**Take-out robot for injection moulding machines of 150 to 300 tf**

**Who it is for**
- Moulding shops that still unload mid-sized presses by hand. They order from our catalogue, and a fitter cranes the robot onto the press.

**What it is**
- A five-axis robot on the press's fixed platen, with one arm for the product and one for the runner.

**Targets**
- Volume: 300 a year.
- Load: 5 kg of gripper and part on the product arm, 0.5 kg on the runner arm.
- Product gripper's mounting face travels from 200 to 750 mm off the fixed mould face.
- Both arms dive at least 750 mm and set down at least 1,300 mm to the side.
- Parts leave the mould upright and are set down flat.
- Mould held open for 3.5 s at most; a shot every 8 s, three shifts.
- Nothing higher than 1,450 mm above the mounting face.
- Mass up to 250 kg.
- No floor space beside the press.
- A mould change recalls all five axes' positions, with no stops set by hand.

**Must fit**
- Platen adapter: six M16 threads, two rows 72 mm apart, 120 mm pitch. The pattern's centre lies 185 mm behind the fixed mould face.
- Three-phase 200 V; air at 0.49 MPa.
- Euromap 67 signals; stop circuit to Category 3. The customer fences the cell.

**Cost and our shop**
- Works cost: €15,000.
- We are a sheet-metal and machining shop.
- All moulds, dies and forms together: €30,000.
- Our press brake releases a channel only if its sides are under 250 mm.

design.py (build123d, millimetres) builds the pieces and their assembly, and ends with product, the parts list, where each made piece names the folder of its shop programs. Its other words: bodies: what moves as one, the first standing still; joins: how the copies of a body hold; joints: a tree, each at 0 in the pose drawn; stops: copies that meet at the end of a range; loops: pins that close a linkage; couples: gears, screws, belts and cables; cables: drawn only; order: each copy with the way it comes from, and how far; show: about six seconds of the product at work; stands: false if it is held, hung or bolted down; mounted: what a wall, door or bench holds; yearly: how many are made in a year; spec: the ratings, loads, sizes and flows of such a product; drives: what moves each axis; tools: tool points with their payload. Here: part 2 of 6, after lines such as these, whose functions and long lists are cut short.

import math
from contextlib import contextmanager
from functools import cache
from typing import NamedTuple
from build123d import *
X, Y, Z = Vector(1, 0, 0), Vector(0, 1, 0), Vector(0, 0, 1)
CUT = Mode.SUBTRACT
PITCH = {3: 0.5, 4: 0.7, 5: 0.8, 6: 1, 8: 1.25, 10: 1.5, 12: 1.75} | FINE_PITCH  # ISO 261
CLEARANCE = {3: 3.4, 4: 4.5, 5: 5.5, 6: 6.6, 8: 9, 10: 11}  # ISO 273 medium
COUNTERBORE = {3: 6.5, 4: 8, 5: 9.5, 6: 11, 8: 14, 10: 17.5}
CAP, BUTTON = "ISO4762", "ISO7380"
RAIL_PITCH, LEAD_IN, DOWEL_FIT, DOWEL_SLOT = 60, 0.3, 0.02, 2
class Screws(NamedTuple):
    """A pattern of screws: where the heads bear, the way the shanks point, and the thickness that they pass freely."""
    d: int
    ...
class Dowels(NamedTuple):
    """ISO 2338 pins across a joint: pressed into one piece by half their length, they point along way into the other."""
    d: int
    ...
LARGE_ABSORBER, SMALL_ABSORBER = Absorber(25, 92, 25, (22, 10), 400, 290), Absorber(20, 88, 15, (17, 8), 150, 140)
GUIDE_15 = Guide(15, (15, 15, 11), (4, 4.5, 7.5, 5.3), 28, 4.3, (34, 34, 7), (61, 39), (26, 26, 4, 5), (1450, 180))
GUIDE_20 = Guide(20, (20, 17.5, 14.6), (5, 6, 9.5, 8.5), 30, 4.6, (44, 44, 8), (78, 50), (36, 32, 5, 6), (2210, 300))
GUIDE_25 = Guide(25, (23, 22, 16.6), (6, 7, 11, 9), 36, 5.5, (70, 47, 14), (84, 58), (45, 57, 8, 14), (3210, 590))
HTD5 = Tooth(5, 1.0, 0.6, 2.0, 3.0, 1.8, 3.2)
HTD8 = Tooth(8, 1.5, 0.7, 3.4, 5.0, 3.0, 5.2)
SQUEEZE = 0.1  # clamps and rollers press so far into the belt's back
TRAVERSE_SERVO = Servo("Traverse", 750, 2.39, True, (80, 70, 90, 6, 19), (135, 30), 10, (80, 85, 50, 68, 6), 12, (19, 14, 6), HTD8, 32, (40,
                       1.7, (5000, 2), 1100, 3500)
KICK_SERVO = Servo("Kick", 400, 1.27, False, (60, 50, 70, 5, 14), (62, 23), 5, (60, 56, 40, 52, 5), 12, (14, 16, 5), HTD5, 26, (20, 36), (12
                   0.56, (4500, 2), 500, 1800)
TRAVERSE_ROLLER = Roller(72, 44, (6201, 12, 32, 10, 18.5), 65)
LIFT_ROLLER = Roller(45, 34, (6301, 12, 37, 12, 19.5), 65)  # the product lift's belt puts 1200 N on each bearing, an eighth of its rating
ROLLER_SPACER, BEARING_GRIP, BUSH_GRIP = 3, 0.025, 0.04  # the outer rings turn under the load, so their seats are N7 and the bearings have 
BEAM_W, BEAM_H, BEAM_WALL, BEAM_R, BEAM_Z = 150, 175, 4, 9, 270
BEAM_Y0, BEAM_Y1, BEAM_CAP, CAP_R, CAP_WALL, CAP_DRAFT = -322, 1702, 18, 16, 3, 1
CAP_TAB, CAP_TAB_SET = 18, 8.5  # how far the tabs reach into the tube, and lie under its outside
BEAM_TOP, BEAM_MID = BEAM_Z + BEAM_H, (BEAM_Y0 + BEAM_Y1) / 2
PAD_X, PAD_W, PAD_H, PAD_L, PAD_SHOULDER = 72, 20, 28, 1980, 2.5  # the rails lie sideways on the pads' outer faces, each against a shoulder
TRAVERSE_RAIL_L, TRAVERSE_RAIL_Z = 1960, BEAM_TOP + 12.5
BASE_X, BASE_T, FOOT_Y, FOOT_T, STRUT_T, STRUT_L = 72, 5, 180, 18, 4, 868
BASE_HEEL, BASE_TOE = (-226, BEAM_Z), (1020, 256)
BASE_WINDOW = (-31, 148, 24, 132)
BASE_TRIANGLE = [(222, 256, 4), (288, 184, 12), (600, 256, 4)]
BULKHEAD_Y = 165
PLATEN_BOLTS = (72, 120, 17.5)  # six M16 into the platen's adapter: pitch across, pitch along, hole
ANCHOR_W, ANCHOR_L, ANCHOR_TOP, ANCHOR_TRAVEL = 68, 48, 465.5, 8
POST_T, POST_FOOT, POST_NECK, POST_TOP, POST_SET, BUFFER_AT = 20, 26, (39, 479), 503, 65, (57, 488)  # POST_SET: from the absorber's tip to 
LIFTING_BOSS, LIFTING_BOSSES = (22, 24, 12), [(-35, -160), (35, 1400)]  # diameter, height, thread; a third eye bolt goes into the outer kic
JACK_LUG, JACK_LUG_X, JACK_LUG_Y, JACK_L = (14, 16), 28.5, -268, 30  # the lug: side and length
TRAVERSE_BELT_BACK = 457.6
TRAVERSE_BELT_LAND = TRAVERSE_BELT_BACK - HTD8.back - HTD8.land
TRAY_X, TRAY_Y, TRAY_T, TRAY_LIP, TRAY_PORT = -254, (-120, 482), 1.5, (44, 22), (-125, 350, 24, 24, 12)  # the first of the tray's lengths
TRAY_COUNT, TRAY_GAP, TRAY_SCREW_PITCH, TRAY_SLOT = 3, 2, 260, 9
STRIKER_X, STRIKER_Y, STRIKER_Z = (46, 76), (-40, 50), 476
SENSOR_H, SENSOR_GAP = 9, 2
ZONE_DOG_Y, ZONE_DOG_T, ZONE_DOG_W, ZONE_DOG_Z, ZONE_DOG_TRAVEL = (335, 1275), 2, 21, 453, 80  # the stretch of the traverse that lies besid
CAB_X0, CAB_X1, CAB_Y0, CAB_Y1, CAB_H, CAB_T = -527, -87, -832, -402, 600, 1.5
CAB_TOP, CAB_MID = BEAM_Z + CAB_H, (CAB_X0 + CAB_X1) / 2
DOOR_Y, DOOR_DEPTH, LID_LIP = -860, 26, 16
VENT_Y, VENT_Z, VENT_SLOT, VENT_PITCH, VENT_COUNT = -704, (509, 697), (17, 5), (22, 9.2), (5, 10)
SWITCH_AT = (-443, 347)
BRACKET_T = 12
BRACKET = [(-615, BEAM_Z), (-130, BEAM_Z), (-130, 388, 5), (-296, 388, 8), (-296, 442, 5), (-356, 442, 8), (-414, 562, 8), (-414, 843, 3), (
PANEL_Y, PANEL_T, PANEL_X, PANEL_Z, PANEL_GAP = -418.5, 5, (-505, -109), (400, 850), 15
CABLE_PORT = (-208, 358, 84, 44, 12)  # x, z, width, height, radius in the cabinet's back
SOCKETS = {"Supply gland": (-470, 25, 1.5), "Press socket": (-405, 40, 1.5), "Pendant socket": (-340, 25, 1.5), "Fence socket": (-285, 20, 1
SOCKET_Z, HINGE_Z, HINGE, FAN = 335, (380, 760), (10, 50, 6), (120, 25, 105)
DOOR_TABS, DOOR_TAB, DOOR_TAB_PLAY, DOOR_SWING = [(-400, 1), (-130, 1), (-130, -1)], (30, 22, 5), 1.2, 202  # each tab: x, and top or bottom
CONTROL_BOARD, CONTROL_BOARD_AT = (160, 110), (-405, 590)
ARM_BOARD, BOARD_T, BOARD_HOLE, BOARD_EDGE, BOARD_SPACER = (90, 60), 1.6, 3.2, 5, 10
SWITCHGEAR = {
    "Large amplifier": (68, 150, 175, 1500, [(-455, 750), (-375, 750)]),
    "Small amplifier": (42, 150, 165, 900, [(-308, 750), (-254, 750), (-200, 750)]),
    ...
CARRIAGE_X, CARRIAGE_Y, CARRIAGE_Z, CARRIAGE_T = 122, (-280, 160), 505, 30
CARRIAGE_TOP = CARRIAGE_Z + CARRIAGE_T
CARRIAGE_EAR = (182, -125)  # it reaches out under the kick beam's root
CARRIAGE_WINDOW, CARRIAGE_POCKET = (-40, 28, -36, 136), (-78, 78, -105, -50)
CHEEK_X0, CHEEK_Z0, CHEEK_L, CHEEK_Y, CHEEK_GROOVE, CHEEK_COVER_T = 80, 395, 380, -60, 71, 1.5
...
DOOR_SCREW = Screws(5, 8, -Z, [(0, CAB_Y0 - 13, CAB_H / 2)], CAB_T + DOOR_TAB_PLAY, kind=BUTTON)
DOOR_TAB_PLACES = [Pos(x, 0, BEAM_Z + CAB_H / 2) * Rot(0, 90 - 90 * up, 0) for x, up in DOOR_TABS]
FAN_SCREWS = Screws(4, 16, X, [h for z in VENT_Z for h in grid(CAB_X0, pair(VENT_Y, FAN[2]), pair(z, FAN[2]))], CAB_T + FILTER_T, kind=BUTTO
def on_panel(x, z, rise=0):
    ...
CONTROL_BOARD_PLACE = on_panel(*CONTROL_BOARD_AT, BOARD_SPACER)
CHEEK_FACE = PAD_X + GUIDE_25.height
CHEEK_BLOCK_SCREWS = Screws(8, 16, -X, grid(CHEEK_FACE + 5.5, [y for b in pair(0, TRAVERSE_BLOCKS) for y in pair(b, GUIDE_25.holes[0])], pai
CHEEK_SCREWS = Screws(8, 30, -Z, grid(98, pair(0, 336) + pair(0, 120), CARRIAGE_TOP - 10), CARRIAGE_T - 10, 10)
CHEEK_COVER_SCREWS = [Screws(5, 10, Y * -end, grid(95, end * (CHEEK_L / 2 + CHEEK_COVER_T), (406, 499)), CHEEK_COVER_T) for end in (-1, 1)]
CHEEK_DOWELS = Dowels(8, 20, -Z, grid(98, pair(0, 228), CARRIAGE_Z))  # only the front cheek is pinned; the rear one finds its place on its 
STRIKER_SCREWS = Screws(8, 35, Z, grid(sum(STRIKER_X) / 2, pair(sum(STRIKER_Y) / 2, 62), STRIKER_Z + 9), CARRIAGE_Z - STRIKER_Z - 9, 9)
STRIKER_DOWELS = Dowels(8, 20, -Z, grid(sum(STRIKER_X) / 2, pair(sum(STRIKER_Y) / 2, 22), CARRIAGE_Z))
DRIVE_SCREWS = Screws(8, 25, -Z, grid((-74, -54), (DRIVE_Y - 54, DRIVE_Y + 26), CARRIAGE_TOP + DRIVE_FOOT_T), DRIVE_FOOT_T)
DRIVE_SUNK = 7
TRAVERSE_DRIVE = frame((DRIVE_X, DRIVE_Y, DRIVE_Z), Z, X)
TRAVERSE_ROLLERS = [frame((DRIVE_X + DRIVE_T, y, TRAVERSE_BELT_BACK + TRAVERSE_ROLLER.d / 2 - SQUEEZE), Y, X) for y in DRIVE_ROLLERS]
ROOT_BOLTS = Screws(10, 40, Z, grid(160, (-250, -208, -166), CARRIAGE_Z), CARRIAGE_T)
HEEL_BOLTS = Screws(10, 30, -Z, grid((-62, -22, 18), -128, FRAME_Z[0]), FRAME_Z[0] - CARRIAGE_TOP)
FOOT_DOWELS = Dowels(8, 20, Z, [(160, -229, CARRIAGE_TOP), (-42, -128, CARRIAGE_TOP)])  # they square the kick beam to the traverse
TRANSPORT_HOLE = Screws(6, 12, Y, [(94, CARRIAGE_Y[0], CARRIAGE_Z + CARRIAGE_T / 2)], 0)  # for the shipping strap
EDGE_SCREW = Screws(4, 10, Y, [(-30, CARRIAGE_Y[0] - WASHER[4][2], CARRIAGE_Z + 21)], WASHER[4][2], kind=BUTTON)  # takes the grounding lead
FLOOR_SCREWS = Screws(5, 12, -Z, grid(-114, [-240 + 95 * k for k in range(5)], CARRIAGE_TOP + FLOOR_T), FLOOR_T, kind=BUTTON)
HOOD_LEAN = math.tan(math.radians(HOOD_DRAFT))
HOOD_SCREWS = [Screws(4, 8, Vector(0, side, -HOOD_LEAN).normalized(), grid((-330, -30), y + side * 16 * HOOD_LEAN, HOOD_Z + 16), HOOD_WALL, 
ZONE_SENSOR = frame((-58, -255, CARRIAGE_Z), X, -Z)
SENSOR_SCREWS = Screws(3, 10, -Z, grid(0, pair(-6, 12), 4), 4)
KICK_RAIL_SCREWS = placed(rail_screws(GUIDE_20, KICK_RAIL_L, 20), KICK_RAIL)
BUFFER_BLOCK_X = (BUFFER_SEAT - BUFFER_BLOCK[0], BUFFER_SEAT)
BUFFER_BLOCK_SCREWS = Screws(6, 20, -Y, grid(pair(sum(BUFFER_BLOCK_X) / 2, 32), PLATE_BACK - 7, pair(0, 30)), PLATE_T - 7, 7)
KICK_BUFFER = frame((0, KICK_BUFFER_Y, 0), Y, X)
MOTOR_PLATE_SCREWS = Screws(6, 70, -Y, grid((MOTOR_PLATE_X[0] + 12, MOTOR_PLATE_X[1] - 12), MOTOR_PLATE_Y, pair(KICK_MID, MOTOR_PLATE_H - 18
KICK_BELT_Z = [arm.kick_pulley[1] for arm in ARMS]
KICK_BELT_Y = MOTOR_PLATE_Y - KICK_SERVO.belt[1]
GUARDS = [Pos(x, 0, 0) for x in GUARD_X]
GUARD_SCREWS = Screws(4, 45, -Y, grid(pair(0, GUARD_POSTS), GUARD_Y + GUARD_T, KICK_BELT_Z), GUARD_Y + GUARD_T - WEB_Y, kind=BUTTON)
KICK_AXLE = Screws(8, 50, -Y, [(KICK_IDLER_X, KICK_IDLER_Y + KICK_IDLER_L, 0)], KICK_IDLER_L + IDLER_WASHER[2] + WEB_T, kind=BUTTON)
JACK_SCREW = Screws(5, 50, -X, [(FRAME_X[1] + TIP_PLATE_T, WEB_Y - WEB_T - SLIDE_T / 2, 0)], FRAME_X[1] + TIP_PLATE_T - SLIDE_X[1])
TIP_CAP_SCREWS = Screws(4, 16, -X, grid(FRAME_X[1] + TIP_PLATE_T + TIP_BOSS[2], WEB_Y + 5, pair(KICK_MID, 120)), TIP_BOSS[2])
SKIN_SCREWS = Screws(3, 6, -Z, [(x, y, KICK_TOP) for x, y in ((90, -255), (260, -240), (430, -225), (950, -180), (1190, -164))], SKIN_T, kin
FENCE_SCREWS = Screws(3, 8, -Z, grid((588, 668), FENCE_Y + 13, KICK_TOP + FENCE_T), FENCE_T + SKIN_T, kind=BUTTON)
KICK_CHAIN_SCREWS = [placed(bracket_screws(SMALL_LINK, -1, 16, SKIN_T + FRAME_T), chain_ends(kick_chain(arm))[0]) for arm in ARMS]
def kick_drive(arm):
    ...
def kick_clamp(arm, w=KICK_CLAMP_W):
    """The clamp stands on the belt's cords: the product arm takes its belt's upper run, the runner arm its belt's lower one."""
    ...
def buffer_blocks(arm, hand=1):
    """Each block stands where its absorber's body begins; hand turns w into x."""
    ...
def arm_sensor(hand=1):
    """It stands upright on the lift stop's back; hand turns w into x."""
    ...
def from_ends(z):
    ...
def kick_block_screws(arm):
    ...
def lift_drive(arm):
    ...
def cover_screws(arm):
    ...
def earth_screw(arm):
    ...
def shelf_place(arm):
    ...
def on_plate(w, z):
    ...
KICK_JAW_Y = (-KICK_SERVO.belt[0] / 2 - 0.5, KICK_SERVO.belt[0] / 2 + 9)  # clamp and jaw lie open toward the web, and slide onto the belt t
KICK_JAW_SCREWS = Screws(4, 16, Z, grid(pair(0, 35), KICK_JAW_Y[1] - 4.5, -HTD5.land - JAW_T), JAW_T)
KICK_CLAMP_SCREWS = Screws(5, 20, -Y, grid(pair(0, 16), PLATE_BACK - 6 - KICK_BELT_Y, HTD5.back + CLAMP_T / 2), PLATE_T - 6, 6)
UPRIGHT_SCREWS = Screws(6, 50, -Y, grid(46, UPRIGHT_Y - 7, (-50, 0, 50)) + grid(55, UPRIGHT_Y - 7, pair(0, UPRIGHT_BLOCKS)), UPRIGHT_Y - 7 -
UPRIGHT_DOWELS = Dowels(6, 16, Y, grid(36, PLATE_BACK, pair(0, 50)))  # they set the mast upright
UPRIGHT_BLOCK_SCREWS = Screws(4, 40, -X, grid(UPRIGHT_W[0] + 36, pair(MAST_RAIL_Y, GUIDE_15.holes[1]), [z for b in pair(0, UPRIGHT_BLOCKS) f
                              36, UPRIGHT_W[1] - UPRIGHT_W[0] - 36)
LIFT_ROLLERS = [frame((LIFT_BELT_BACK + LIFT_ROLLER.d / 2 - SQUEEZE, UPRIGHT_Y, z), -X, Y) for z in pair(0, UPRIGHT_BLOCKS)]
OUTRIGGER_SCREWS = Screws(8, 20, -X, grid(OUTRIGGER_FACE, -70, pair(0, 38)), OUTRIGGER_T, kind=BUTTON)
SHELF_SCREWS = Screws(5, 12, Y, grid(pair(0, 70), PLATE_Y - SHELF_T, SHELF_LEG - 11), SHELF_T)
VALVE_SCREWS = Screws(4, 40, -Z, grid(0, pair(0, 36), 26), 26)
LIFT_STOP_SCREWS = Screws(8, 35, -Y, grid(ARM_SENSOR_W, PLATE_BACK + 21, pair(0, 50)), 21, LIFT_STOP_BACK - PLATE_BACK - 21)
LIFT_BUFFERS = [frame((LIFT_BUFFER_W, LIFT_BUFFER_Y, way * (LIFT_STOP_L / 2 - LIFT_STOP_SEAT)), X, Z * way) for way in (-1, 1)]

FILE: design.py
INNER_BLOCK_SCREWS = Screws(4, 22, -X, grid(0, pair(INNER_RAIL_Y, GUIDE_15.holes[1]), [z for b in INNER_BLOCKS for z in pair(b, GUIDE_15.holes[0])]), MAST_LEG)
MAST_ENDS = from_ends(DOUBLING_END)
LIFT_CLAMP_SCREWS = Screws(4, 30, -X, grid(LIFT_CLAMP_TOP, pair(LIFT_BELT_Y, 37), pair(0, 26)), LIFT_CLAMP_TOP)
LIFT_CLAMPS = (MAST_ENDS[0], MAST_ENDS[1] + (LIFT_SLOT[1] - LIFT_CLAMP_SCREWS.d) / 2)  # the upper anchor hangs on its screws by the ends of its slots
DOUBLING_AXLE = Screws(8, 40, -Y, [(DOUBLING_W + ECCENTRIC, MAST_BACK + DOUBLING_IDLER_L + COVER_T, 0)], DOUBLING_IDLER_L + COVER_T, kind=BUTTON)
MAST_FOOT_SCREWS = Screws(4, 12, Z, grid(DOUBLING_W, pair(INNER_RAIL_Y, GUIDE_15.holes[1]), -MAST_FOOT_T), MAST_FOOT_T, kind=BUTTON)
LIFT_JACK = Screws(5, 16, Z, [(6, LIFT_BELT_Y, -MAST_FOOT_T)], MAST_FOOT_T + DOUBLING_END - LIFT_ANCHOR[1] / 2, kind=BUTTON)  # draws the lower anchor down, and holds it
INNER_RAIL = frame((INNER_FACE, INNER_RAIL_Y, INNER_RAIL_Z), -Z, X)
INNER_RAIL_SCREWS = placed(rail_screws(GUIDE_15, INNER_RAIL_L, 16), INNER_RAIL)


def plug_screws(arm):
    """They enter the inner stage from the side of the kick beam's tip."""
    w, wall = (INNER_FACE, INNER_WALL[2]) if arm.hand > 0 else (INNER_FACE - arm.inner, INNER_WALL[0])
    return Screws(5, 16, X * -arm.hand, grid(w, pair(0, 30), 20), wall + PLUG_PLAY)


CYLINDER_SCREWS = Screws(5, 16, -Z, grid(pair(ROD_X, 26), pair(0, 124), INNER_Z - 6), WRIST_CAP_T - 6, 6)
COLUMN_SCREWS = Screws(6, 14, -X, grid(PIVOT[0] + 5, pair(0, 30), (215, 285)), 5, COLUMN_T - 5)
DAMPER_SCREWS = Screws(4, 25, -X, grid(PIVOT[0] + COLUMN_T + DAMPER[0] - 4, pair(0, 58), (DAMPER[2] + 8, DAMPER[3] - 8)), DAMPER[0] - 4, 4)
CLEVIS_SCREWS = Screws(5, 20, -Z, grid(ROD_X, pair(0, 40), YOKE_Z + YOKE_T), YOKE_T)
TOOL_SCREWS = Screws(5, 14, -X, grid(TOOL_FACE + TOOL_WEB_T, pair(0, 30), pair(TOOL_HUB_Z, 30)), TOOL_WEB_T)
TOOL_DOWELS = Dowels(6, 16, X, grid(TOOL_FACE, 0, pair(TOOL_HUB_Z, 36)))  # each mould's tool goes back where it was taught
CHUCK_BAR_SCREWS = Screws(4, 10, -Z, grid(CHUCK_X, pair(0, 79), INNER_Z - 4.5), CHUCK_PLUG_T - 4.5, 4.5)
HOLDER_SCREWS = Screws(4, 10, Z, grid(CHUCK_X, pair(0, 24), CHUCK_TOP + 4.5), HOLDER_T - 4.5, 4.5)
CHUCK_SCREWS = Screws(3, 12, -Z, grid(CHUCK_X, pair(CHUCK_Y, 11), CHUCK_BAR_Z - 4), HOLDER_T - 4, 4)
CHUCK_PORT_SCREW = Screws(4, 6, Y, [(CHUCK_X, CHUCK_Y - CHUCK_BODY[1] / 2, CHUCK_PORT_Z)], 0, kind=BUTTON)  # set with sealant, it shuts the spare air port


# ================================================================ features, for use inside a BuildPart

def block(x0, x1, y0, y1, z0, z1, mode=Mode.ADD):
    with Locations(((x0 + x1) / 2, (y0 + y1) / 2, (z0 + z1) / 2)):
        Box(abs(x1 - x0), abs(y1 - y0), abs(z1 - z0), mode=mode)


def rounds(starts, way, d, length, mode=Mode.ADD):
    """Cylinders that run from each start along way."""
    with Locations(*[Plane(start, z_dir=way) for start in starts]):
        Cylinder(d / 2, length, align=(Align.CENTER, Align.CENTER, Align.MIN), mode=mode)


def outline(points):
    """A sketch through corners (u, v), or (u, v, radius) where they are rounded."""
    corners = [Vector(*p[:2]) for p in points]
    ends = []
    for k, (p, at) in enumerate(zip(points, corners)):
        a, b = (corners[k - 1] - at).normalized(), (corners[(k + 1) % len(points)] - at).normalized()
        r, half = p[2] if len(p) > 2 else 0, math.radians(a.get_angle(b)) / 2
        ends.append((at + a * r / math.tan(half), at + (a + b).normalized() * (r / math.sin(half) - r), at + b * r / math.tan(half), r))
    edges = [Edge.make_three_point_arc(a, m, b) for a, m, b, r in ends if r]
    edges += [Edge.make_line(p[2], q[0]) for p, q in zip(ends, ends[1:] + ends[:1]) if (p[2] - q[0]).length > 1e-6]
    return Face(Wire(edges))


def oblong(u0, u1, v0, v1, r=0):
    return outline([(u0, v0, r), (u1, v0, r), (u1, v1, r), (u0, v1, r)])


def port(u, v, wide, high, r):
    return oblong(*pair(u, wide), *pair(v, high), r)


def prism(axis, sketches, start, end, mode=Mode.ADD, draft=0):
    """Extrudes sketches along an axis. Along X they are drawn in (y, z), along Y in (x, z), along Z in (x, y)."""
    plane = Plane.YZ.offset(start) if axis == X else Plane.XZ.offset(-start) if axis == Y else Plane.XY.offset(start)
    extrude([plane.from_local_coords(s) for s in (sketches if isinstance(sketches, list) else [sketches])], abs(end - start), dir=axis * math.copysign(1, end - start), taper=draft, mode=mode)


def folded(path, t, r):
    """The section of a sheet whose outside follows the path, which bends to the left; a corner may name its own inner radius."""
    corners = [Vector(*p[:2]) for p in path]
    left = [Z.cross((b - a).normalized()) for a, b in zip(corners, corners[1:])]
    near, far = [], []
    for k, (p, at) in enumerate(zip(path, corners)):
        a, b = left[max(k - 1, 0)], left[min(k, len(left) - 1)]
        radius, turn = p[2] if len(p) > 2 else r, a.cross(b).Z
        inside = at + (a + b) * t / (1 + a.dot(b))
        near.append((at.X, at.Y, radius + t if turn > 1e-9 else radius if turn < -1e-9 else 0))
        far.append((inside.X, inside.Y, radius if turn > 1e-9 else radius + t if turn < -1e-9 else 0))
    return outline(near + far[::-1])


def clear(*patterns):
    """Clearance holes, with their counterbores."""
    for s in patterns:
        rounds([Vector(h) - s.way * 0.1 for h in s.heads], s.way, CLEARANCE[s.d], s.grip + 0.2, CUT)
        if s.sunk:
            rounds(s.heads, -s.way, COUNTERBORE[s.d] + (s.kind == BUTTON), s.sunk, CUT)


def tap(*patterns, through=0):
    """Tapped holes behind the grip: through a wall of that thickness, or blind, with the pilot two pitches deeper."""
    for s in patterns:
        mouths, depth = [Vector(h) + s.way * s.grip for h in s.heads], through or s.length - s.grip + 1.5 * PITCH[s.d]
        rounds(mouths, s.way, s.d, depth, CUT)
        if not through:
            rounds(mouths, s.way, s.d - PITCH[s.d], depth + 2 * PITCH[s.d], CUT)


def ream(pins, tight, depth):
    """Through holes for dowels: tight in the piece that keeps them, or free in the one that slips over them."""
    rounds(pins.heads, -pins.way if tight else pins.way, pins.hole(tight), depth, CUT)


def hole_and_slot(pins, depth, slot_depth=None):
    """A reamed hole slips over the first dowel. The second lies in a slot that points at the first, so their distance may stray."""
    first, second = map(Vector, pins.heads)
    ream(pins._replace(heads=[first]), False, depth)
    wide = pins.hole(False)
    extrude(Plane(second, first - second, pins.way).from_local_coords(port(0, 0, wide + DOWEL_SLOT, wide, wide / 2)), slot_depth or depth, dir=pins.way, mode=CUT)


def pilot(mouths, way, d, length):
    """A through bore for a spigot or a pin, with its lead-in."""
    rounds(mouths, way, d, length, CUT)
    with Locations(*[Plane(mouth, z_dir=way) for mouth in mouths]):
        Cone(d / 2 + LEAD_IN, d / 2, LEAD_IN, align=(Align.CENTER, Align.CENTER, Align.MIN), mode=CUT)


def turned(profile):
    """Revolves corners (radius, z) about z."""
    revolve(Plane.XZ.from_local_coords(outline(profile)), Axis.Z)


def groove_places(tooth, length):
    count = int((length - tooth.groove - 1) / 2 // tooth.pitch)
    return [k * tooth.pitch for k in range(-count, count + 1)]


def handed(arm):
    if arm.hand < 0:
        mirror(about=Plane.YZ, mode=Mode.REPLACE)


# ================================================================ base and traverse beam

def make_beam_tube():
    with BuildPart() as tube:
        prism(Y, oblong(-BEAM_W / 2, BEAM_W / 2, BEAM_Z, BEAM_TOP, BEAM_R), BEAM_Y0, BEAM_Y1)
        prism(Y, oblong(BEAM_WALL - BEAM_W / 2, BEAM_W / 2 - BEAM_WALL, BEAM_Z + BEAM_WALL, BEAM_TOP - BEAM_WALL, BEAM_R - BEAM_WALL), BEAM_Y0, BEAM_Y1, CUT)
        clear(BRACKET_BOLTS, *[placed(ANCHOR_SCREWS, end) for end in BOTH_ENDS])
        tap(*[placed(TRAY_SCREWS, place) for place in TRAYS], *[placed(CAP_SCREWS, end) for end in BOTH_ENDS], through=BEAM_WALL)
    return tube.part


def make_rail_pad():
    with BuildPart() as pad:
        block(PAD_X - PAD_W, PAD_X + PAD_SHOULDER, *pair(BEAM_MID, PAD_L), BEAM_TOP, BEAM_TOP + PAD_H)
        block(PAD_X, PAD_X + PAD_SHOULDER, *pair(BEAM_MID, PAD_L), BEAM_TOP, TRAVERSE_RAIL_Z + GUIDE_25.rail[0] / 2, CUT)
        tap(TRAVERSE_RAIL_SCREWS, placed(ZONE_DOG_SCREWS, BOTH_ENDS[1]))
    return pad.part


def make_stop_post():
    """Welded to the beam and over its front pad, it holds a shock absorber in the striker's way."""
    (neck, waist), inner, outer, pad = POST_NECK, PAD_X - PAD_W, PAD_X + PAD_SHOULDER, BEAM_TOP + PAD_H
    with BuildPart() as post:
        prism(Y, outline([(POST_FOOT, BEAM_TOP), (inner, BEAM_TOP), (inner, pad), (outer, pad), (outer, POST_TOP, 6), (neck, POST_TOP, 6), (neck, waist, 6), (POST_FOOT, pad - 7, 6)]), *pair(0, POST_T))
        rounds([(BUFFER_AT[0], -POST_T / 2, BUFFER_AT[1])], Y, LARGE_ABSORBER.thread, POST_T, CUT)
    return post.part


def make_lifting_boss():
    """Takes a DIN 580 eye bolt while the robot is craned onto the press."""
    d, high, thread = LIFTING_BOSS
    with BuildPart() as boss:
        rounds([(0, 0, 0)], Z, d, high)
        rounds([(0, 0, 0)], Z, thread, high, CUT)
    return boss.part


def make_jack_lug():
    """Its screw pushes the belt's anchor toward the beam's end."""
    side, long = JACK_LUG
    with BuildPart() as lug:
        block(*pair(0, side), JACK_LUG_Y, JACK_LUG_Y + long, BEAM_TOP, BEAM_TOP + side)
        tap(placed(ANCHOR_JACKS, Pos(-JACK_LUG_X, 0, 0)), through=long)
    return lug.part


def make_zone_dog():
    """The carriage's sensor sees it only while the arms are beside the press, so no signal counts as over the mould. It is set along its slots."""
    face, top = PAD_W - PAD_X + ZONE_DOG_T, CARRIAGE_Z - SENSOR_H - SENSOR_GAP
    with BuildPart() as dog:
        prism(Y, folded([(face, ZONE_DOG_Z), (face, top), (face - ZONE_DOG_W, top)], ZONE_DOG_T, ZONE_DOG_T), *ZONE_DOG_Y)
        wide = CLEARANCE[ZONE_DOG_SCREWS.d]
        prism(X, [port(y, z, wide + ZONE_DOG_TRAVEL, wide, wide / 2) for _, y, z in ZONE_DOG_SCREWS.heads], face - ZONE_DOG_T, face, CUT)
    return dog.part


def base_side(side):
    with BuildPart() as plate:
        faces = side * (BASE_X - BASE_T), side * BASE_X
        prism(X, outline([BASE_HEEL, (-FOOT_Y, 0), (FOOT_Y, 0), BASE_TOE, (BASE_TOE[0], BEAM_Z)]), *faces)
        prism(X, oblong(*BASE_WINDOW, 10), *faces, CUT)
        if side > 0:
            prism(X, outline(BASE_TRIANGLE), *faces, CUT)
        else:
            tap(placed(REGULATOR_SCREWS, REGULATOR), through=BASE_T)
    return plate.part


def make_base_front():
    return base_side(1)


def make_base_back():
    return base_side(-1)


def make_base_foot():
    with BuildPart() as foot:
        block(BASE_T - BASE_X, BASE_X - BASE_T, -FOOT_Y, FOOT_Y, 0, FOOT_T)
        rounds(grid(pair(0, PLATEN_BOLTS[0]), (-PLATEN_BOLTS[1], 0, PLATEN_BOLTS[1]), 0), Z, PLATEN_BOLTS[2], FOOT_T, CUT)
    return foot.part


def make_base_strut():
    with BuildPart() as strut:
        block(BASE_T - BASE_X, BASE_X - BASE_T, 2, STRUT_L, 0, STRUT_T)
        rounds(grid(pair(0, PLATEN_BOLTS[0]), (170, 420), 0), Z, 32, STRUT_T, CUT)
    return strut.part


def make_base_bulkhead():
    with BuildPart() as bulkhead:
        block(BASE_T - BASE_X, BASE_X - BASE_T, BULKHEAD_Y, BULKHEAD_Y + STRUT_T, FOOT_T, BEAM_Z)
    return bulkhead.part


def beam_cap_shell(inset):
    half, nose = BEAM_W / 2 - inset, BEAM_Y0 - BEAM_CAP + inset
    with BuildPart() as shell:
        prism(Y, oblong(-half, half, BEAM_Z + inset, BEAM_TOP - inset), BEAM_Y0, nose, draft=CAP_DRAFT)
        fillet(faces().sort_by(Axis.Y)[0].edges().filter_by(Axis.Z), CAP_R - inset)
        floor, *_, roof = faces().sort_by(Axis.Z)
        fillet([edge for face in (floor, roof) for edge in face.edges().sort_by(Axis.Y)[:-1]], BEAM_R - inset)
    return shell.part


def beam_cap_tab():
    """A tab that reaches into the tube; its two ribs centre the cap."""
    inside, floor, tip = BEAM_WALL + 0.2, BEAM_Y0 - BEAM_CAP + CAP_WALL - 0.5, BEAM_Y0 + CAP_TAB
    walls = [(0, 16, CAP_TAB_SET, CAP_TAB_SET + CAP_WALL, floor, tip)]
    walls += [(rib, 2, *span) for rib in pair(0, 13) for span in ((inside, CAP_TAB_SET + 1, floor, tip), (CAP_WALL - 0.5, inside + 1, floor + 1.5, BEAM_Y0))]
    with BuildPart() as tab:
        for x, wide, near, far, start, end in walls:
            prism(Y, oblong(*pair(x, wide), near, far), start, end, draft=CAP_DRAFT * 0.6)
    return tab.part


def beam_cap_moulding():
    tab = beam_cap_tab()
    with BuildPart() as cap:
        add(beam_cap_shell(0))
        add(beam_cap_shell(CAP_WALL), mode=CUT)
        with Locations([Pos(x, 0, z) * Rot(0, turn, 0) for x, _, _ in CAP_SCREWS.heads for z, turn in ((BEAM_Z, 0), (BEAM_TOP, 180))]):
            add(tab)
    return cap.part


def make_beam_cap():
    with BuildPart() as cap:
        add(beam_cap_moulding())
        rounds([Vector(h) - Z * CAP_TAB_SET for h in CAP_SCREWS.heads], -Z, CLEARANCE[CAP_SCREWS.d], CAP_WALL, CUT)
    return cap.part


def anchor_slots():
    """The anchor is jacked along these slots until the belt has its tension."""
    wide = CLEARANCE[ANCHOR_SCREWS.d]
    prism(Z, [oblong(*pair(x, wide), *pair(y, wide + ANCHOR_TRAVEL), wide / 2) for x, y, _ in ANCHOR_SCREWS.heads], BEAM_TOP, ANCHOR_TOP, CUT)


def make_belt_anchor():
    with BuildPart() as anchor:
        block(-ANCHOR_W / 2, ANCHOR_W / 2, BEAM_Y0, BEAM_Y0 + ANCHOR_L, BEAM_TOP, TRAVERSE_BELT_LAND)
        for k in range(ANCHOR_L // HTD8.pitch):
            block(-ANCHOR_W / 2, ANCHOR_W / 2, *pair(BEAM_Y0 + (k + 0.5) * HTD8.pitch, HTD8.groove), TRAVERSE_BELT_LAND - HTD8.depth - 0.2, TRAVERSE_BELT_LAND, CUT)
        anchor_slots()
    return anchor.part


def make_belt_clamp():
    """Presses the traverse belt into its anchor."""
    with BuildPart() as clamp:
        block(-ANCHOR_W / 2, ANCHOR_W / 2, BEAM_Y0, BEAM_Y0 + ANCHOR_L, TRAVERSE_BELT_LAND, ANCHOR_TOP)
        block(*pair(0, TRAVERSE_SERVO.belt[0] + 1), BEAM_Y0, BEAM_Y0 + ANCHOR_L, TRAVERSE_BELT_LAND, TRAVERSE_BELT_BACK - SQUEEZE, CUT)
        anchor_slots()
    return clamp.part


def make_chain_tray():
    """One of three equal lengths. The first takes the hoses' grommet and the second the chain's fixed end; the spare holes drain the tray."""
    with BuildPart() as tray:
        floor = TRAY_Z - TRAY_T
        prism(Y, folded([(TRAY_X, floor + TRAY_LIP[1]), (TRAY_X, floor), (-BEAM_W / 2, floor), (-BEAM_W / 2, floor + TRAY_LIP[0])], TRAY_T, TRAY_T), *TRAY_Y)
        rounds([(*TRAY_PORT[:2], floor)], Z, TRAY_PORT[2], TRAY_T, CUT)
        wide = CLEARANCE[TRAY_SCREWS.d]
        prism(X, [port(y, z, TRAY_SLOT, wide, wide / 2) for _, y, z in TRAY_SCREWS.heads], -BEAM_W / 2 - TRAY_T, -BEAM_W / 2, CUT)
        clear(placed(TRAY_CHAIN_SCREWS, TRAYS[1].inverse()))
    return tray.part


# ================================================================ cabinet

def make_cabinet_bracket():
    with BuildPart() as bracket:
        prism(X, outline(BRACKET), CAB_X1, CAB_X1 + BRACKET_T)
        clear(BRACKET_BOLTS, CABINET_BOLTS, CABLE_GUARD_SCREWS)
    return bracket.part


def cabinet_half(side):
    """A side wall with its flange for the door's seal, and half of the back; the halves are welded, as a U so deep won't leave the brake."""
    (long, high), (columns, rows) = VENT_SLOT, VENT_COUNT
    slots = [oblong(*pair(VENT_Y + (i - (columns - 1) / 2) * VENT_PITCH[0], long), *pair(z + (k - (rows - 1) / 2) * VENT_PITCH[1], high))
             for z in VENT_Z for i in range(columns) for k in range(rows)]
    wall = CAB_X1 if side > 0 else CAB_X0
    path = [(wall - side * LID_LIP, CAB_Y0), (wall, CAB_Y0), (wall, CAB_Y1), (CAB_MID, CAB_Y1)][::side]
    with BuildPart() as half:
        prism(Z, folded(path, CAB_T, CAB_T), BEAM_Z, CAB_TOP)
        for z, inward in ((BEAM_Z, 1), (CAB_TOP, -1)):
            block(CAB_X0, CAB_X1, CAB_Y0, CAB_Y0 + 2 * CAB_T, z, z + inward * (LID_LIP + 0.2), CUT)  # room for the lids' lips
        prism(X, slots, CAB_X0, CAB_X1, CUT)
        prism(Y, port(*CABLE_PORT), CAB_Y1 - CAB_T, CAB_Y1, CUT)
        for x, thread, _ in SOCKETS.values():
            rounds([(x, CAB_Y1, SOCKET_Z)], -Y, thread + 0.5, CAB_T, CUT)
        clear(CABINET_BOLTS, PANEL_SCREWS, FAN_SCREWS)
    return half.part


def make_cabinet_right():
    return cabinet_half(1)


def make_cabinet_left():
    return cabinet_half(-1)


def make_cabinet_lid():
    """Top and bottom of the cabinet; the door's seal presses on its lip."""
    half = (CAB_X1 - CAB_X0) / 2 - CAB_T
    with BuildPart() as lid:
        prism(X, folded([(CAB_Y0, LID_LIP), (CAB_Y0, 0), (CAB_Y1 - CAB_T, 0)], CAB_T, CAB_T), -half, half)
        prism(Z, outline([(-half, CAB_Y0), (half, CAB_Y0), (half, CAB_Y1 - CAB_T, 2), (-half, CAB_Y1 - CAB_T, 2)]), 0, LID_LIP, Mode.INTERSECT)
    return lid.part


def make_cabinet_door():
    back, corner = DOOR_Y + DOOR_DEPTH, 2 * CAB_T + 0.2
    with BuildPart() as door:
        prism(Z, folded([(CAB_X0, back), (CAB_X0, DOOR_Y), (CAB_X1, DOOR_Y), (CAB_X1, back)], CAB_T, CAB_T), BEAM_Z + corner, CAB_TOP - corner)
        prism(X, folded([(back, CAB_TOP), (DOOR_Y, CAB_TOP), (DOOR_Y, BEAM_Z), (back, BEAM_Z)], CAB_T, CAB_T), CAB_X0 + corner, CAB_X1 - corner)
        rounds([(SWITCH_AT[0], DOOR_Y, SWITCH_AT[1])], Y, 22.5, CAB_T, CUT)  # IEC 60947-5-1 D22
        clear(*[placed(DOOR_SCREW, place) for place in DOOR_TAB_PLACES])
    return door.part


def make_door_tab():
    (wide, long, t), top = DOOR_TAB, CAB_H / 2 - DOOR_SCREW.grip
    with BuildPart() as tab:
        prism(Z, outline([(-wide / 2, CAB_Y0), (-wide / 2, CAB_Y0 - long, 4), (wide / 2, CAB_Y0 - long, 4), (wide / 2, CAB_Y0)]), top - t, top)
        tap(DOOR_SCREW, through=t)
    return tab.part


def make_cabinet_panel():
    with BuildPart() as panel:
        prism(Y, oblong(*PANEL_X, *PANEL_Z, 3), PANEL_Y - PANEL_T, PANEL_Y)
        clear(PANEL_SCREWS)
        tap(placed(board_screws(CONTROL_BOARD), CONTROL_BOARD_PLACE), through=PANEL_T)
        tap(*[placed(ear_screws(high), on_panel(*at)) for _, high, _, _, places in SWITCHGEAR.values() for at in places], through=PANEL_T)
    return panel.part


def make_cable_guard():
    with BuildPart() as guard:
        prism(Z, folded([(CAB_X1, -392), (CAB_X1, -356), (CAB_X1 - 60, -356)], CAB_T, CAB_T), 282, 442)
        clear(CABLE_GUARD_SCREWS)
    return guard.part


def board(size):
    with BuildPart() as pcb:
        prism(Z, oblong(*pair(0, size[0]), *pair(0, size[1])), 0, BOARD_T)
        rounds(board_screws(size).heads, -Z, BOARD_HOLE, BOARD_T, CUT)
    return pcb.part


def make_control_board():
    return board(CONTROL_BOARD)


def make_arm_board():
    return board(ARM_BOARD)

# ================================================================ traverse carriage

def make_carriage_plate():
    (y0, y1), (ear_x, ear_y), end = CARRIAGE_Y, CARRIAGE_EAR, CHEEK_Y + CHEEK_L / 2
    with BuildPart() as plate:
        prism(Z, outline([(-CARRIAGE_X, y0), (ear_x, y0), (ear_x, ear_y), (CARRIAGE_X, ear_y, 10), (CARRIAGE_X, end), (40, end, 10), (40, y1), (-CARRIAGE_X, y1)]), CARRIAGE_Z, CARRIAGE_TOP)
        prism(Z, oblong(*CARRIAGE_WINDOW, 9), CARRIAGE_Z, CARRIAGE_TOP, CUT)
        prism(Z, [oblong(*CARRIAGE_POCKET, 12), oblong(*CARRIAGE_POCKET[:2], -230, -160, 12)], CARRIAGE_Z + 10, CARRIAGE_TOP, CUT)
        clear(ROOT_BOLTS, *[placed(CHEEK_SCREWS, side) for side in BOTH_CHEEKS])
        tap(HEEL_BOLTS, DRIVE_SCREWS, FLOOR_SCREWS, STRIKER_SCREWS, TRANSPORT_HOLE, EDGE_SCREW, placed(SENSOR_SCREWS, ZONE_SENSOR))
        for pins in (FOOT_DOWELS, STRIKER_DOWELS, placed(CHEEK_DOWELS, BOTH_CHEEKS[0])):
            ream(pins, True, CARRIAGE_T)
    return plate.part


def make_striker():
    """Its ends meet the traverse's two shock absorbers; dowels take the blow."""
    with BuildPart() as striker:
        block(*STRIKER_X, *STRIKER_Y, STRIKER_Z, CARRIAGE_Z)
        clear(STRIKER_SCREWS)
        ream(STRIKER_DOWELS, False, CARRIAGE_Z - STRIKER_Z)
    return striker.part


def make_cheek():
    with BuildPart() as cheek:
        block(CHEEK_X0, CARRIAGE_X, *pair(0, CHEEK_L), CHEEK_Z0, CARRIAGE_Z)
        block(CHEEK_X0, CHEEK_FACE, *pair(0, CHEEK_L), *pair(TRAVERSE_RAIL_Z, CHEEK_GROOVE), CUT)
        clear(CHEEK_BLOCK_SCREWS)
        tap(CHEEK_SCREWS, through=CHEEK_ROOF)
        hole_and_slot(CHEEK_DOWELS, CHEEK_ROOF)
        tap(*CHEEK_COVER_SCREWS)
    return cheek.part


def make_cheek_cover():
    face, end = CARRIAGE_X + 2 * CHEEK_COVER_T, CHEEK_L / 2 + CHEEK_COVER_T
    with BuildPart() as cover:
        prism(Z, folded([(CHEEK_X0, -end), (face, -end), (face, end), (CHEEK_X0, end)], CHEEK_COVER_T, CHEEK_COVER_T), CHEEK_Z0, CARRIAGE_Z - 1)
        block(CHEEK_X0, PAD_X + GUIDE_25.rail[1] + 1, -end, end, *pair(TRAVERSE_RAIL_Z, GUIDE_25.rail[0] + 2), CUT)  # its ends clear the rail by 1
        clear(*CHEEK_COVER_SCREWS)
    return cover.part


def make_drive_bracket():
    y0, y1, toe, neck = DRIVE_Y - 66, DRIVE_Y + 37, DRIVE_ROLLERS[0] - 13, DRIVE_ROLLERS[1] + 13
    top, bottom = DRIVE_Z + 42, BEAM_TOP + 27
    with BuildPart() as bracket:
        prism(X, outline([(toe, bottom, 4), (neck, bottom, 4), (neck, CARRIAGE_TOP, 9), (y1, CARRIAGE_TOP), (y1, top, 20), (y0, top, 20), (y0, bottom + 52, 9), (toe, bottom + 38, 4)]), DRIVE_X, DRIVE_X + DRIVE_T)
        block(DRIVE_FOOT, DRIVE_X, y0, y1, CARRIAGE_TOP, CARRIAGE_TOP + DRIVE_FOOT_T)
        pilot([(DRIVE_X, DRIVE_Y, DRIVE_Z)], X, TRAVERSE_SERVO.case[2], DRIVE_T)
        clear(DRIVE_SCREWS, placed(reducer_screws(TRAVERSE_SERVO, DRIVE_T, DRIVE_SUNK), TRAVERSE_DRIVE))
        tap(*[placed(axle(TRAVERSE_ROLLER), place) for place in TRAVERSE_ROLLERS], through=DRIVE_T)
    return bracket.part


def roller(kind):
    seat, deep, r = (kind.bearing[2] - BEARING_GRIP) / 2, kind.bearing[3], kind.d / 2
    near = [(seat - 2, deep), (seat, deep), (seat, 0.4), (seat + 0.4, 0), (r - 0.5, 0), (r, 0.5)]
    with BuildPart() as wheel:
        turned(near + [(radius, kind.width - z) for radius, z in near[::-1]])
    return wheel.part


def make_traverse_roller():
    return roller(TRAVERSE_ROLLER)


def make_lift_roller():
    return roller(LIFT_ROLLER)


def make_hood_floor():
    inside = HOOD_WALL / math.cos(math.radians(HOOD_DRAFT))
    wall = [(y + side * (inside + (z - HOOD_Z) * HOOD_LEAN), z) for side, y in zip((1, -1), HOOD_Y) for z in (CARRIAGE_TOP + FLOOR_LIP, CARRIAGE_TOP)]
    x, y0, y1 = FLOOR_MOUTH
    with BuildPart() as floor:
        prism(X, folded([wall[0], wall[1], wall[3], wall[2]], FLOOR_T, FLOOR_T), HOOD_X[0] + 12, HOOD_X[1] - 22)
        prism(Z, [oblong(x, HOOD_X[1], y0, y1, 6), port(*FLOOR_PORT)], CARRIAGE_TOP, CARRIAGE_TOP + FLOOR_T, CUT)
        clear(FLOOR_SCREWS, FLOOR_CHAIN_SCREWS)
        tap(*HOOD_SCREWS, through=FLOOR_T + 0.1)
    return floor.part


def hood_body(inset, below=0):
    """The hood's outside, or with an inset what it is formed over. The collar round the kick beam is a tunnel that trimming opens."""
    def section(near, far):
        low, high = inset - below * HOOD_LEAN, inset + (HOOD_TOP - inset - HOOD_Z) * HOOD_LEAN
        return outline([(near + low, HOOD_Z - below), (far - low, HOOD_Z - below), (far - high, HOOD_TOP - inset), (near + high, HOOD_TOP - inset)])
    x, z, r = SCOOP
    with BuildPart() as body:
        prism(Y, section(*HOOD_X), HOOD_Y[0] - 1, HOOD_Y[1] + 1)
        prism(X, section(*HOOD_Y), HOOD_X[0] - 1, HOOD_X[1] + 1, Mode.INTERSECT)
        with BuildPart(mode=CUT):
            rounds([(x, SCOOP_END + inset, z)], -Y, 2 * (r + inset), SCOOP_END - HOOD_Y[0] + 10)
            fillet(faces().sort_by(Axis.Y)[-1].edges(), SCOOP_R + inset)
        fillet([e for e in body.edges() if e.bounding_box().max.Z > HOOD_Z and is_corner(body.part, e)], HOOD_R - inset)
        (y0, y1, top), wall = HOOD_MOUTH, HOOD_WALL - inset
        splay = wall + (top - HOOD_Z + below) * HOOD_LEAN
        collar = [(y0 - splay, HOOD_Z - below), (y1 + splay, HOOD_Z - below), (y1 + wall, top + wall, 8 + wall), (y0 - wall, top + wall, 8 + wall)]
        prism(X, outline(collar), HOOD_X[1] - 20, HOOD_X[1] + 2 * below)
        if not inset:
            front = Plane((HOOD_X[1] - 0.5 + HOOD_Z * HOOD_LEAN, 0, 0), Y, Vector(1, 0, HOOD_LEAN))
            extrude(front.from_local_coords(offset(outline(collar), 0.9, mode=Mode.PRIVATE).face()), 1, taper=45)  # the blend at the collar's root
            block(HOOD_X[0], HOOD_X[1], *HOOD_Y, HOOD_Z, HOOD_TOP, Mode.INTERSECT)
    return body.part


def is_corner(solid, edge):
    a, b = (face.normal_at(edge @ 0.5) for face in solid.faces() if edge in face.edges())
    return a.get_angle(b) > 5


def make_hood():
    with BuildPart() as hood:
        add(hood_body(0))
        add(hood_body(HOOD_WALL, 1), mode=CUT)
        clear(*HOOD_SCREWS)
    return hood.part


# ================================================================ kick beam

TAPER = math.radians(KICK_TAPER)
ALONG_SKIN = Vector(math.cos(TAPER), math.sin(TAPER), 0)
SKIN_PLANE = Plane((SKIN_X[0], SKIN_Y, 0), Z.cross(ALONG_SKIN), ALONG_SKIN)  # x points into the beam, y up


def skin_line(grow=0):
    return [(-grow, KICK_TOP + grow), (-CROWN - grow, KICK_MID, CROWN_R), (-grow, KICK_Z - grow)]


def truss(x0, x1, z0, z1, count, bar=16):
    """Triangular windows that point up and down in turn."""
    step = (x1 - x0) / (count + 1)
    heights = [(z0, z1) if k % 2 else (z1, z0) for k in range(count)]
    return [outline([(x0 + k * step + bar, base, 8), (x0 + (k + 2) * step - bar, base, 8), (x0 + (k + 1) * step, tip, 8)]) for k, (base, tip) in enumerate(heights)]


def make_kick_foot():
    with BuildPart() as foot:
        prism(Z, outline(KICK_FOOT), CARRIAGE_TOP, FRAME_Z[0])
        clear(HEEL_BOLTS)
        tap(ROOT_BOLTS, through=FRAME_Z[0] - CARRIAGE_TOP)
        hole_and_slot(FOOT_DOWELS, FRAME_Z[0] - CARRIAGE_TOP)
    return foot.part


def make_kick_channel():
    section = folded([(250, FRAME_Z[1]), (FRAME_SET, FRAME_Z[1]), (FRAME_SET, FRAME_Z[0]), (250, FRAME_Z[0])], FRAME_T, FRAME_T)
    with BuildPart() as channel:
        extrude(SKIN_PLANE.offset(-320).from_local_coords(section), 1600, dir=ALONG_SKIN)
        block(CHANNEL_X0, FRAME_X[1], -400, WEB_Y - WEB_T, 0, 1000, Mode.INTERSECT)
        side = Plane(SKIN_PLANE.origin, ALONG_SKIN, -SKIN_PLANE.x_dir)
        extrude([side.from_local_coords(w) for w in truss(170, 1210, 580, 726, 9)], FRAME_SET + FRAME_T + 1, dir=SKIN_PLANE.x_dir, mode=CUT)
        prism(Z, port(*KICK_PORT), FRAME_Z[1] - FRAME_T, FRAME_Z[1], CUT)
        clear(*KICK_CHAIN_SCREWS)
        tap(SKIN_SCREWS, FENCE_SCREWS, through=FRAME_T)
    return channel.part


def make_kick_web():
    with BuildPart() as web:
        prism(Y, oblong(*FRAME_X, *FRAME_Z), WEB_Y - WEB_T, WEB_Y)
        windows = [w for x in GUARD_X for w in truss(*pair(x, GUARD_POSTS - 10), 592, 708, 5, 14)]
        slots = [oblong(*pair(KICK_IDLER_X, CLEARANCE[8] + 2 * TENSION), *pair(z, CLEARANCE[8]), CLEARANCE[8] / 2) for z in KICK_BELT_Z]
        prism(Y, windows + slots + [oblong(-55, 10, 600, 700, 12)], WEB_Y - WEB_T, WEB_Y, CUT)
        rounds([(x, WEB_Y, z) for x, z in (arm.kick_pulley for arm in ARMS)], -Y, 30, WEB_T, CUT)
        clear(MOTOR_PLATE_SCREWS)
        tap(*[placed(GUARD_SCREWS, place) for place in GUARDS], through=WEB_T)
    return web.part


def make_kick_bar():
    seat = WEB_Y + BAR_T
    with BuildPart() as bar:
        block(BAR_X0, FRAME_X[1], WEB_Y, seat + BAR_SHOULDER, *BAR_Z)
        block(BAR_X0, FRAME_X[1], seat, seat + BAR_SHOULDER, -GUIDE_20.rail[0] / 2, BAR_Z[1], CUT)
        tap(KICK_RAIL_SCREWS, through=BAR_T)
    return bar.part


def make_kick_stop():
    """Welded into the corner between web and upper bar, it leans over the guide blocks into the shock absorbers' way."""
    foot, stem, (near, far), top = KICK_RAIL_Z[1] + BAR_Z[1], WEB_Y + BAR_T + BAR_SHOULDER, pair(KICK_BUFFER_Y - 1, 28), KICK_BUFFER_Z + 14
    with BuildPart() as stop:
        prism(X, outline([(WEB_Y, foot), (stem, foot), (stem, KICK_TOP - 3, 4), (far, KICK_TOP + 6, 4), (far, top, 3), (near, top, 3), (near, KICK_TOP + 1), (WEB_Y, FRAME_Z[1])]), *pair(0, KICK_STOP_T))
        tap(Screws(10, 17, -Z, [(0, (near + far) / 2, top)], 0))  # for a DIN 580 eye bolt
    return stop.part


def make_tip_plate():
    with BuildPart() as plate:
        prism(X, oblong(-179, WEB_Y + BAR_T, FRAME_Z[0], FRAME_Z[1] - 2, 3), FRAME_X[1], FRAME_X[1] + TIP_PLATE_T)
        clear(*[placed(JACK_SCREW, Pos(0, 0, z)) for z in KICK_BELT_Z])
        tap(TIP_CAP_SCREWS, through=TIP_PLATE_T)
    return plate.part


def make_kick_skin():
    section = folded([(SKIN_TOP, KICK_TOP), *skin_line(), (250, KICK_Z)], SKIN_T, SKIN_R)
    with BuildPart() as skin:
        extrude(SKIN_PLANE.offset(-40).from_local_coords(section), 1320, dir=ALONG_SKIN)
        block(*SKIN_X, -400, KICK_BACK, 0, 1000, Mode.INTERSECT)
        prism(Z, oblong(-20, CARRIAGE_EAR[0] + 2, -273, 0, 4), KICK_Z, KICK_Z + SKIN_T, CUT)
        prism(Z, [port(*KICK_PORT), oblong(*pair(KICK_STOP_X[1], KICK_STOP_T + 4), WEB_Y - 2, 0, 2)], KICK_TOP - SKIN_T, KICK_TOP, CUT)
        clear(SKIN_SCREWS, FENCE_SCREWS, *KICK_CHAIN_SCREWS)
    return skin.part


def make_tip_cap():
    front = SKIN_Y + (SKIN_X[1] - SKIN_X[0]) * math.tan(TAPER)

    def section(grow):
        top, crown, bottom = [(front + p[0], *p[1:]) for p in skin_line(grow)]
        r = SKIN_R + SKIN_T + grow
        return outline([(KICK_BACK + grow, top[1], r), (*top, r), crown, (*bottom, r), (KICK_BACK + grow, bottom[1], r)])
    with BuildPart() as cap:
        prism(X, section(1), SKIN_X[1], KICK_TIP, draft=CAP_DRAFT)
        fillet(cap.faces().sort_by(Axis.X)[-1].edges(), 4)
        prism(X, section(1 - CAP_WALL), SKIN_X[1], KICK_TIP - CAP_WALL, CUT, CAP_DRAFT)
        (boss, recess, floor), bore = TIP_BOSS, CLEARANCE[TIP_CAP_SCREWS.d] + 0.2

        def discs(d):
            return [port(y, z, d, d, d / 2) for _, y, z in TIP_CAP_SCREWS.heads]
        seat = FRAME_X[1] + TIP_PLATE_T
        prism(X, discs(boss), KICK_TIP - 1, seat, draft=CAP_DRAFT * 0.6)
        fillet([e for e in cap.edges() if abs(e.center().X - KICK_TIP + CAP_WALL) < 0.01], 1.5)
        prism(X, discs(recess), KICK_TIP, seat + floor, CUT, CAP_DRAFT * 0.6)
        for mouth in (seat, seat + floor):  # its two core pins meet in the mould's parting
            prism(X, discs(bore), mouth, SKIN_X[1], CUT, CAP_DRAFT * 0.6)
    return cap.part


def make_motor_plate():
    with BuildPart() as plate:
        prism(Y, oblong(*MOTOR_PLATE_X, *pair(KICK_MID, MOTOR_PLATE_H), 6), MOTOR_PLATE_Y - MOTOR_PLATE_T, MOTOR_PLATE_Y)
        pilot([kick_drive(arm).position for arm in ARMS], -Y, KICK_SERVO.case[2], MOTOR_PLATE_T)
        clear(MOTOR_PLATE_SCREWS, *[placed(reducer_screws(KICK_SERVO, MOTOR_PLATE_T), kick_drive(arm)) for arm in ARMS])
    return plate.part


def post(d, bore, length):
    with BuildPart() as sleeve:
        turned([(bore / 2, 0), (d / 2, 0), (d / 2, length - 0.5), (d / 2 - 0.5, length), (bore / 2, length)])
    return sleeve.part


def make_motor_post():
    return post(18, CLEARANCE[6], MOTOR_PLATE_Y - MOTOR_PLATE_T - WEB_Y)


def make_guard_post():
    return post(12, CLEARANCE[4], GUARD_Y - WEB_Y)


def make_idler_slide():
    """The nut of an idler's axle; a jack screw draws it along the web's slot until the belt has its tension."""
    with BuildPart() as slide:
        block(*SLIDE_X, WEB_Y - WEB_T - SLIDE_T, WEB_Y - WEB_T, -SLIDE_H / 2, SLIDE_H / 2)
        tap(KICK_AXLE, through=SLIDE_T)
        tap(JACK_SCREW._replace(length=JACK_SCREW.length + TENSION))
    return slide.part


def make_belt_guard():
    with BuildPart() as guard:
        prism(Y, port(0, KICK_MID, GUARD_L, GUARD_H, 4), GUARD_Y, GUARD_Y + GUARD_T)
        clear(GUARD_SCREWS)
    return guard.part


def make_chain_fence():
    with BuildPart() as fence:
        prism(X, folded([(FENCE_Y, KICK_TOP + FENCE_H), (FENCE_Y, KICK_TOP), (FENCE_Y + 21, KICK_TOP)], FENCE_T, FENCE_T), *FENCE_X)
        rounds(grid((FENCE_X[0] + 14, FENCE_X[0] + 98), FENCE_Y, KICK_TOP + 30), Y, 6, FENCE_T, CUT)  # for cable ties
        clear(FENCE_SCREWS)
    return fence.part


# ================================================================ arms

def arm_plate(arm):
    upright = Pos(0, 0, UPRIGHT_Z)
    with BuildPart() as plate:
        prism(Y, outline(arm.plate), PLATE_Y, PLATE_BACK)
        rounds([(arm.pulley[0], PLATE_Y, arm.pulley[1])], Y, arm.servo.case[0] + 1, PLATE_T, CUT)
        prism(Y, oblong(-40, 18, 622, 680, 10), PLATE_Y, PLATE_BACK, CUT)
        clear(kick_block_screws(arm), placed(KICK_CLAMP_SCREWS, kick_clamp(arm)), *[placed(BUFFER_BLOCK_SCREWS, place) for place in buffer_blocks(arm)])
        tap(placed(UPRIGHT_SCREWS, upright), placed(SHELF_SCREWS, shelf_place(arm)), placed(VALVE_SCREWS, on_plate(*VALVE_AT)), placed(seat_screws(arm), lift_drive(arm)), through=PLATE_T)
        tap(placed(LIFT_STOP_SCREWS, Pos(0, 0, LIFT_STOP_Z)), through=PLATE_T)
        tap(cover_screws(arm), earth_screw(arm))
        ream(placed(UPRIGHT_DOWELS, upright), True, PLATE_T)
        if arm is PRODUCT:
            tap(placed(VALVE_SCREWS, on_plate(*EJECTOR_AT)), through=PLATE_T)
        handed(arm)
    return plate.part


def make_product_plate():
    return arm_plate(PRODUCT)


def make_runner_plate():
    return arm_plate(RUNNER)


def drive_seat(arm):
    """A cup on the plate's back, about the reducer's mounting face."""
    side, case = pair(0, arm.seat[0]), arm.servo.case
    with BuildPart() as seat:
        prism(Z, oblong(*side, *side, 3), PLATE_BACK - SEAT_Y, SEAT_FLOOR)
        rounds([(0, 0, 0)], -Z, case[0] + 1, SEAT_Y - PLATE_BACK, CUT)
        pilot([(0, 0, 0)], Z, case[2], SEAT_FLOOR)
        clear(seat_screws(arm), reducer_screws(arm.servo, SEAT_FLOOR, SEAT_SUNK))
    return seat.part


def make_product_drive_seat():
    return drive_seat(PRODUCT)


def make_runner_drive_seat():
    return drive_seat(RUNNER)


def make_buffer_block():
    """Holds a shock absorber of the kick. The back of the runner arm's block is what the product arm's inner absorber meets."""
    _, deep, high = BUFFER_BLOCK
    with BuildPart() as holder:
        block(*BUFFER_BLOCK_X, PLATE_Y - deep, PLATE_Y, *pair(0, high))
        tap(BUFFER_BLOCK_SCREWS, placed(absorber_seat(SMALL_ABSORBER, BUFFER_SEAT), KICK_BUFFER))
    return holder.part


def make_lift_stop():
    """Its tongue reaches into the mast's channel with a shock absorber in each end; the arm-up sensor stands on its back."""
    face, tip = MAST_SIDE - LIFT_STOP_GAP, MAST_SIDE + MAST_CHANNEL - LIFT_STOP_GAP
    with BuildPart() as holder:
        block(LIFT_STOP_W, face, PLATE_BACK, LIFT_STOP_BACK, *pair(0, LIFT_STOP_L))
        block(face, tip, CHANNEL_Y[0] + LIFT_STOP_GAP, CHANNEL_Y[1] - LIFT_STOP_GAP, *pair(0, LIFT_STOP_L))
        clear(LIFT_STOP_SCREWS)
        tap(placed(SENSOR_SCREWS, arm_sensor()), *[placed(absorber_seat(SMALL_ABSORBER, LIFT_STOP_SEAT), place) for place in LIFT_BUFFERS])
    return holder.part


def belt_jaw(edges, screws):
    """A toothed jaw under a belt whose cords lie on z = 0 along x."""
    with BuildPart() as jaw:
        block(*pair(0, JAW_L), *edges, -HTD5.land - JAW_T, -HTD5.land)
        for x in groove_places(HTD5, JAW_L):
            block(*pair(x, HTD5.groove), *edges, -HTD5.land - HTD5.depth - 0.2, -HTD5.land, CUT)
        clear(screws)
    return jaw.part


def belt_seat(length, belt):
    block(*pair(0, length), *pair(0, belt + 1), -HTD5.land, HTD5.back - SQUEEZE, CUT)


def make_kick_jaw():
    return belt_jaw(KICK_JAW_Y, KICK_JAW_SCREWS)


def make_kick_clamp():
    with BuildPart() as clamp:
        block(*pair(0, CLAMP_L), KICK_JAW_Y[0], PLATE_Y - KICK_BELT_Y, -HTD5.land, HTD5.back + CLAMP_T)
        belt_seat(CLAMP_L, KICK_SERVO.belt[0])
        tap(KICK_JAW_SCREWS, through=HTD5.land + HTD5.back + CLAMP_T)
        tap(KICK_CLAMP_SCREWS)
    return clamp.part


def make_upright():
    """Carries the mast's guide blocks and the lift belt's rollers."""
    with BuildPart() as upright:
        block(*UPRIGHT_W, PLATE_BACK, UPRIGHT_Y, *pair(0, UPRIGHT_H))
        prism(Y, oblong(-UPRIGHT_WAIST[0], UPRIGHT_WAIST[0], *pair(0, UPRIGHT_WAIST[1]), 12), PLATE_BACK, UPRIGHT_Y, CUT)
        block(0, *UPRIGHT_RELIEF, UPRIGHT_Y, *pair(0, UPRIGHT_H), CUT)
        clear(UPRIGHT_SCREWS, UPRIGHT_BLOCK_SCREWS)
        hole_and_slot(UPRIGHT_DOWELS, UPRIGHT_Y - PLATE_BACK, UPRIGHT_SLOT_DEPTH)
        tap(OUTRIGGER_SCREWS, *[placed(axle(LIFT_ROLLER), place) for place in LIFT_ROLLERS])
    return upright.part
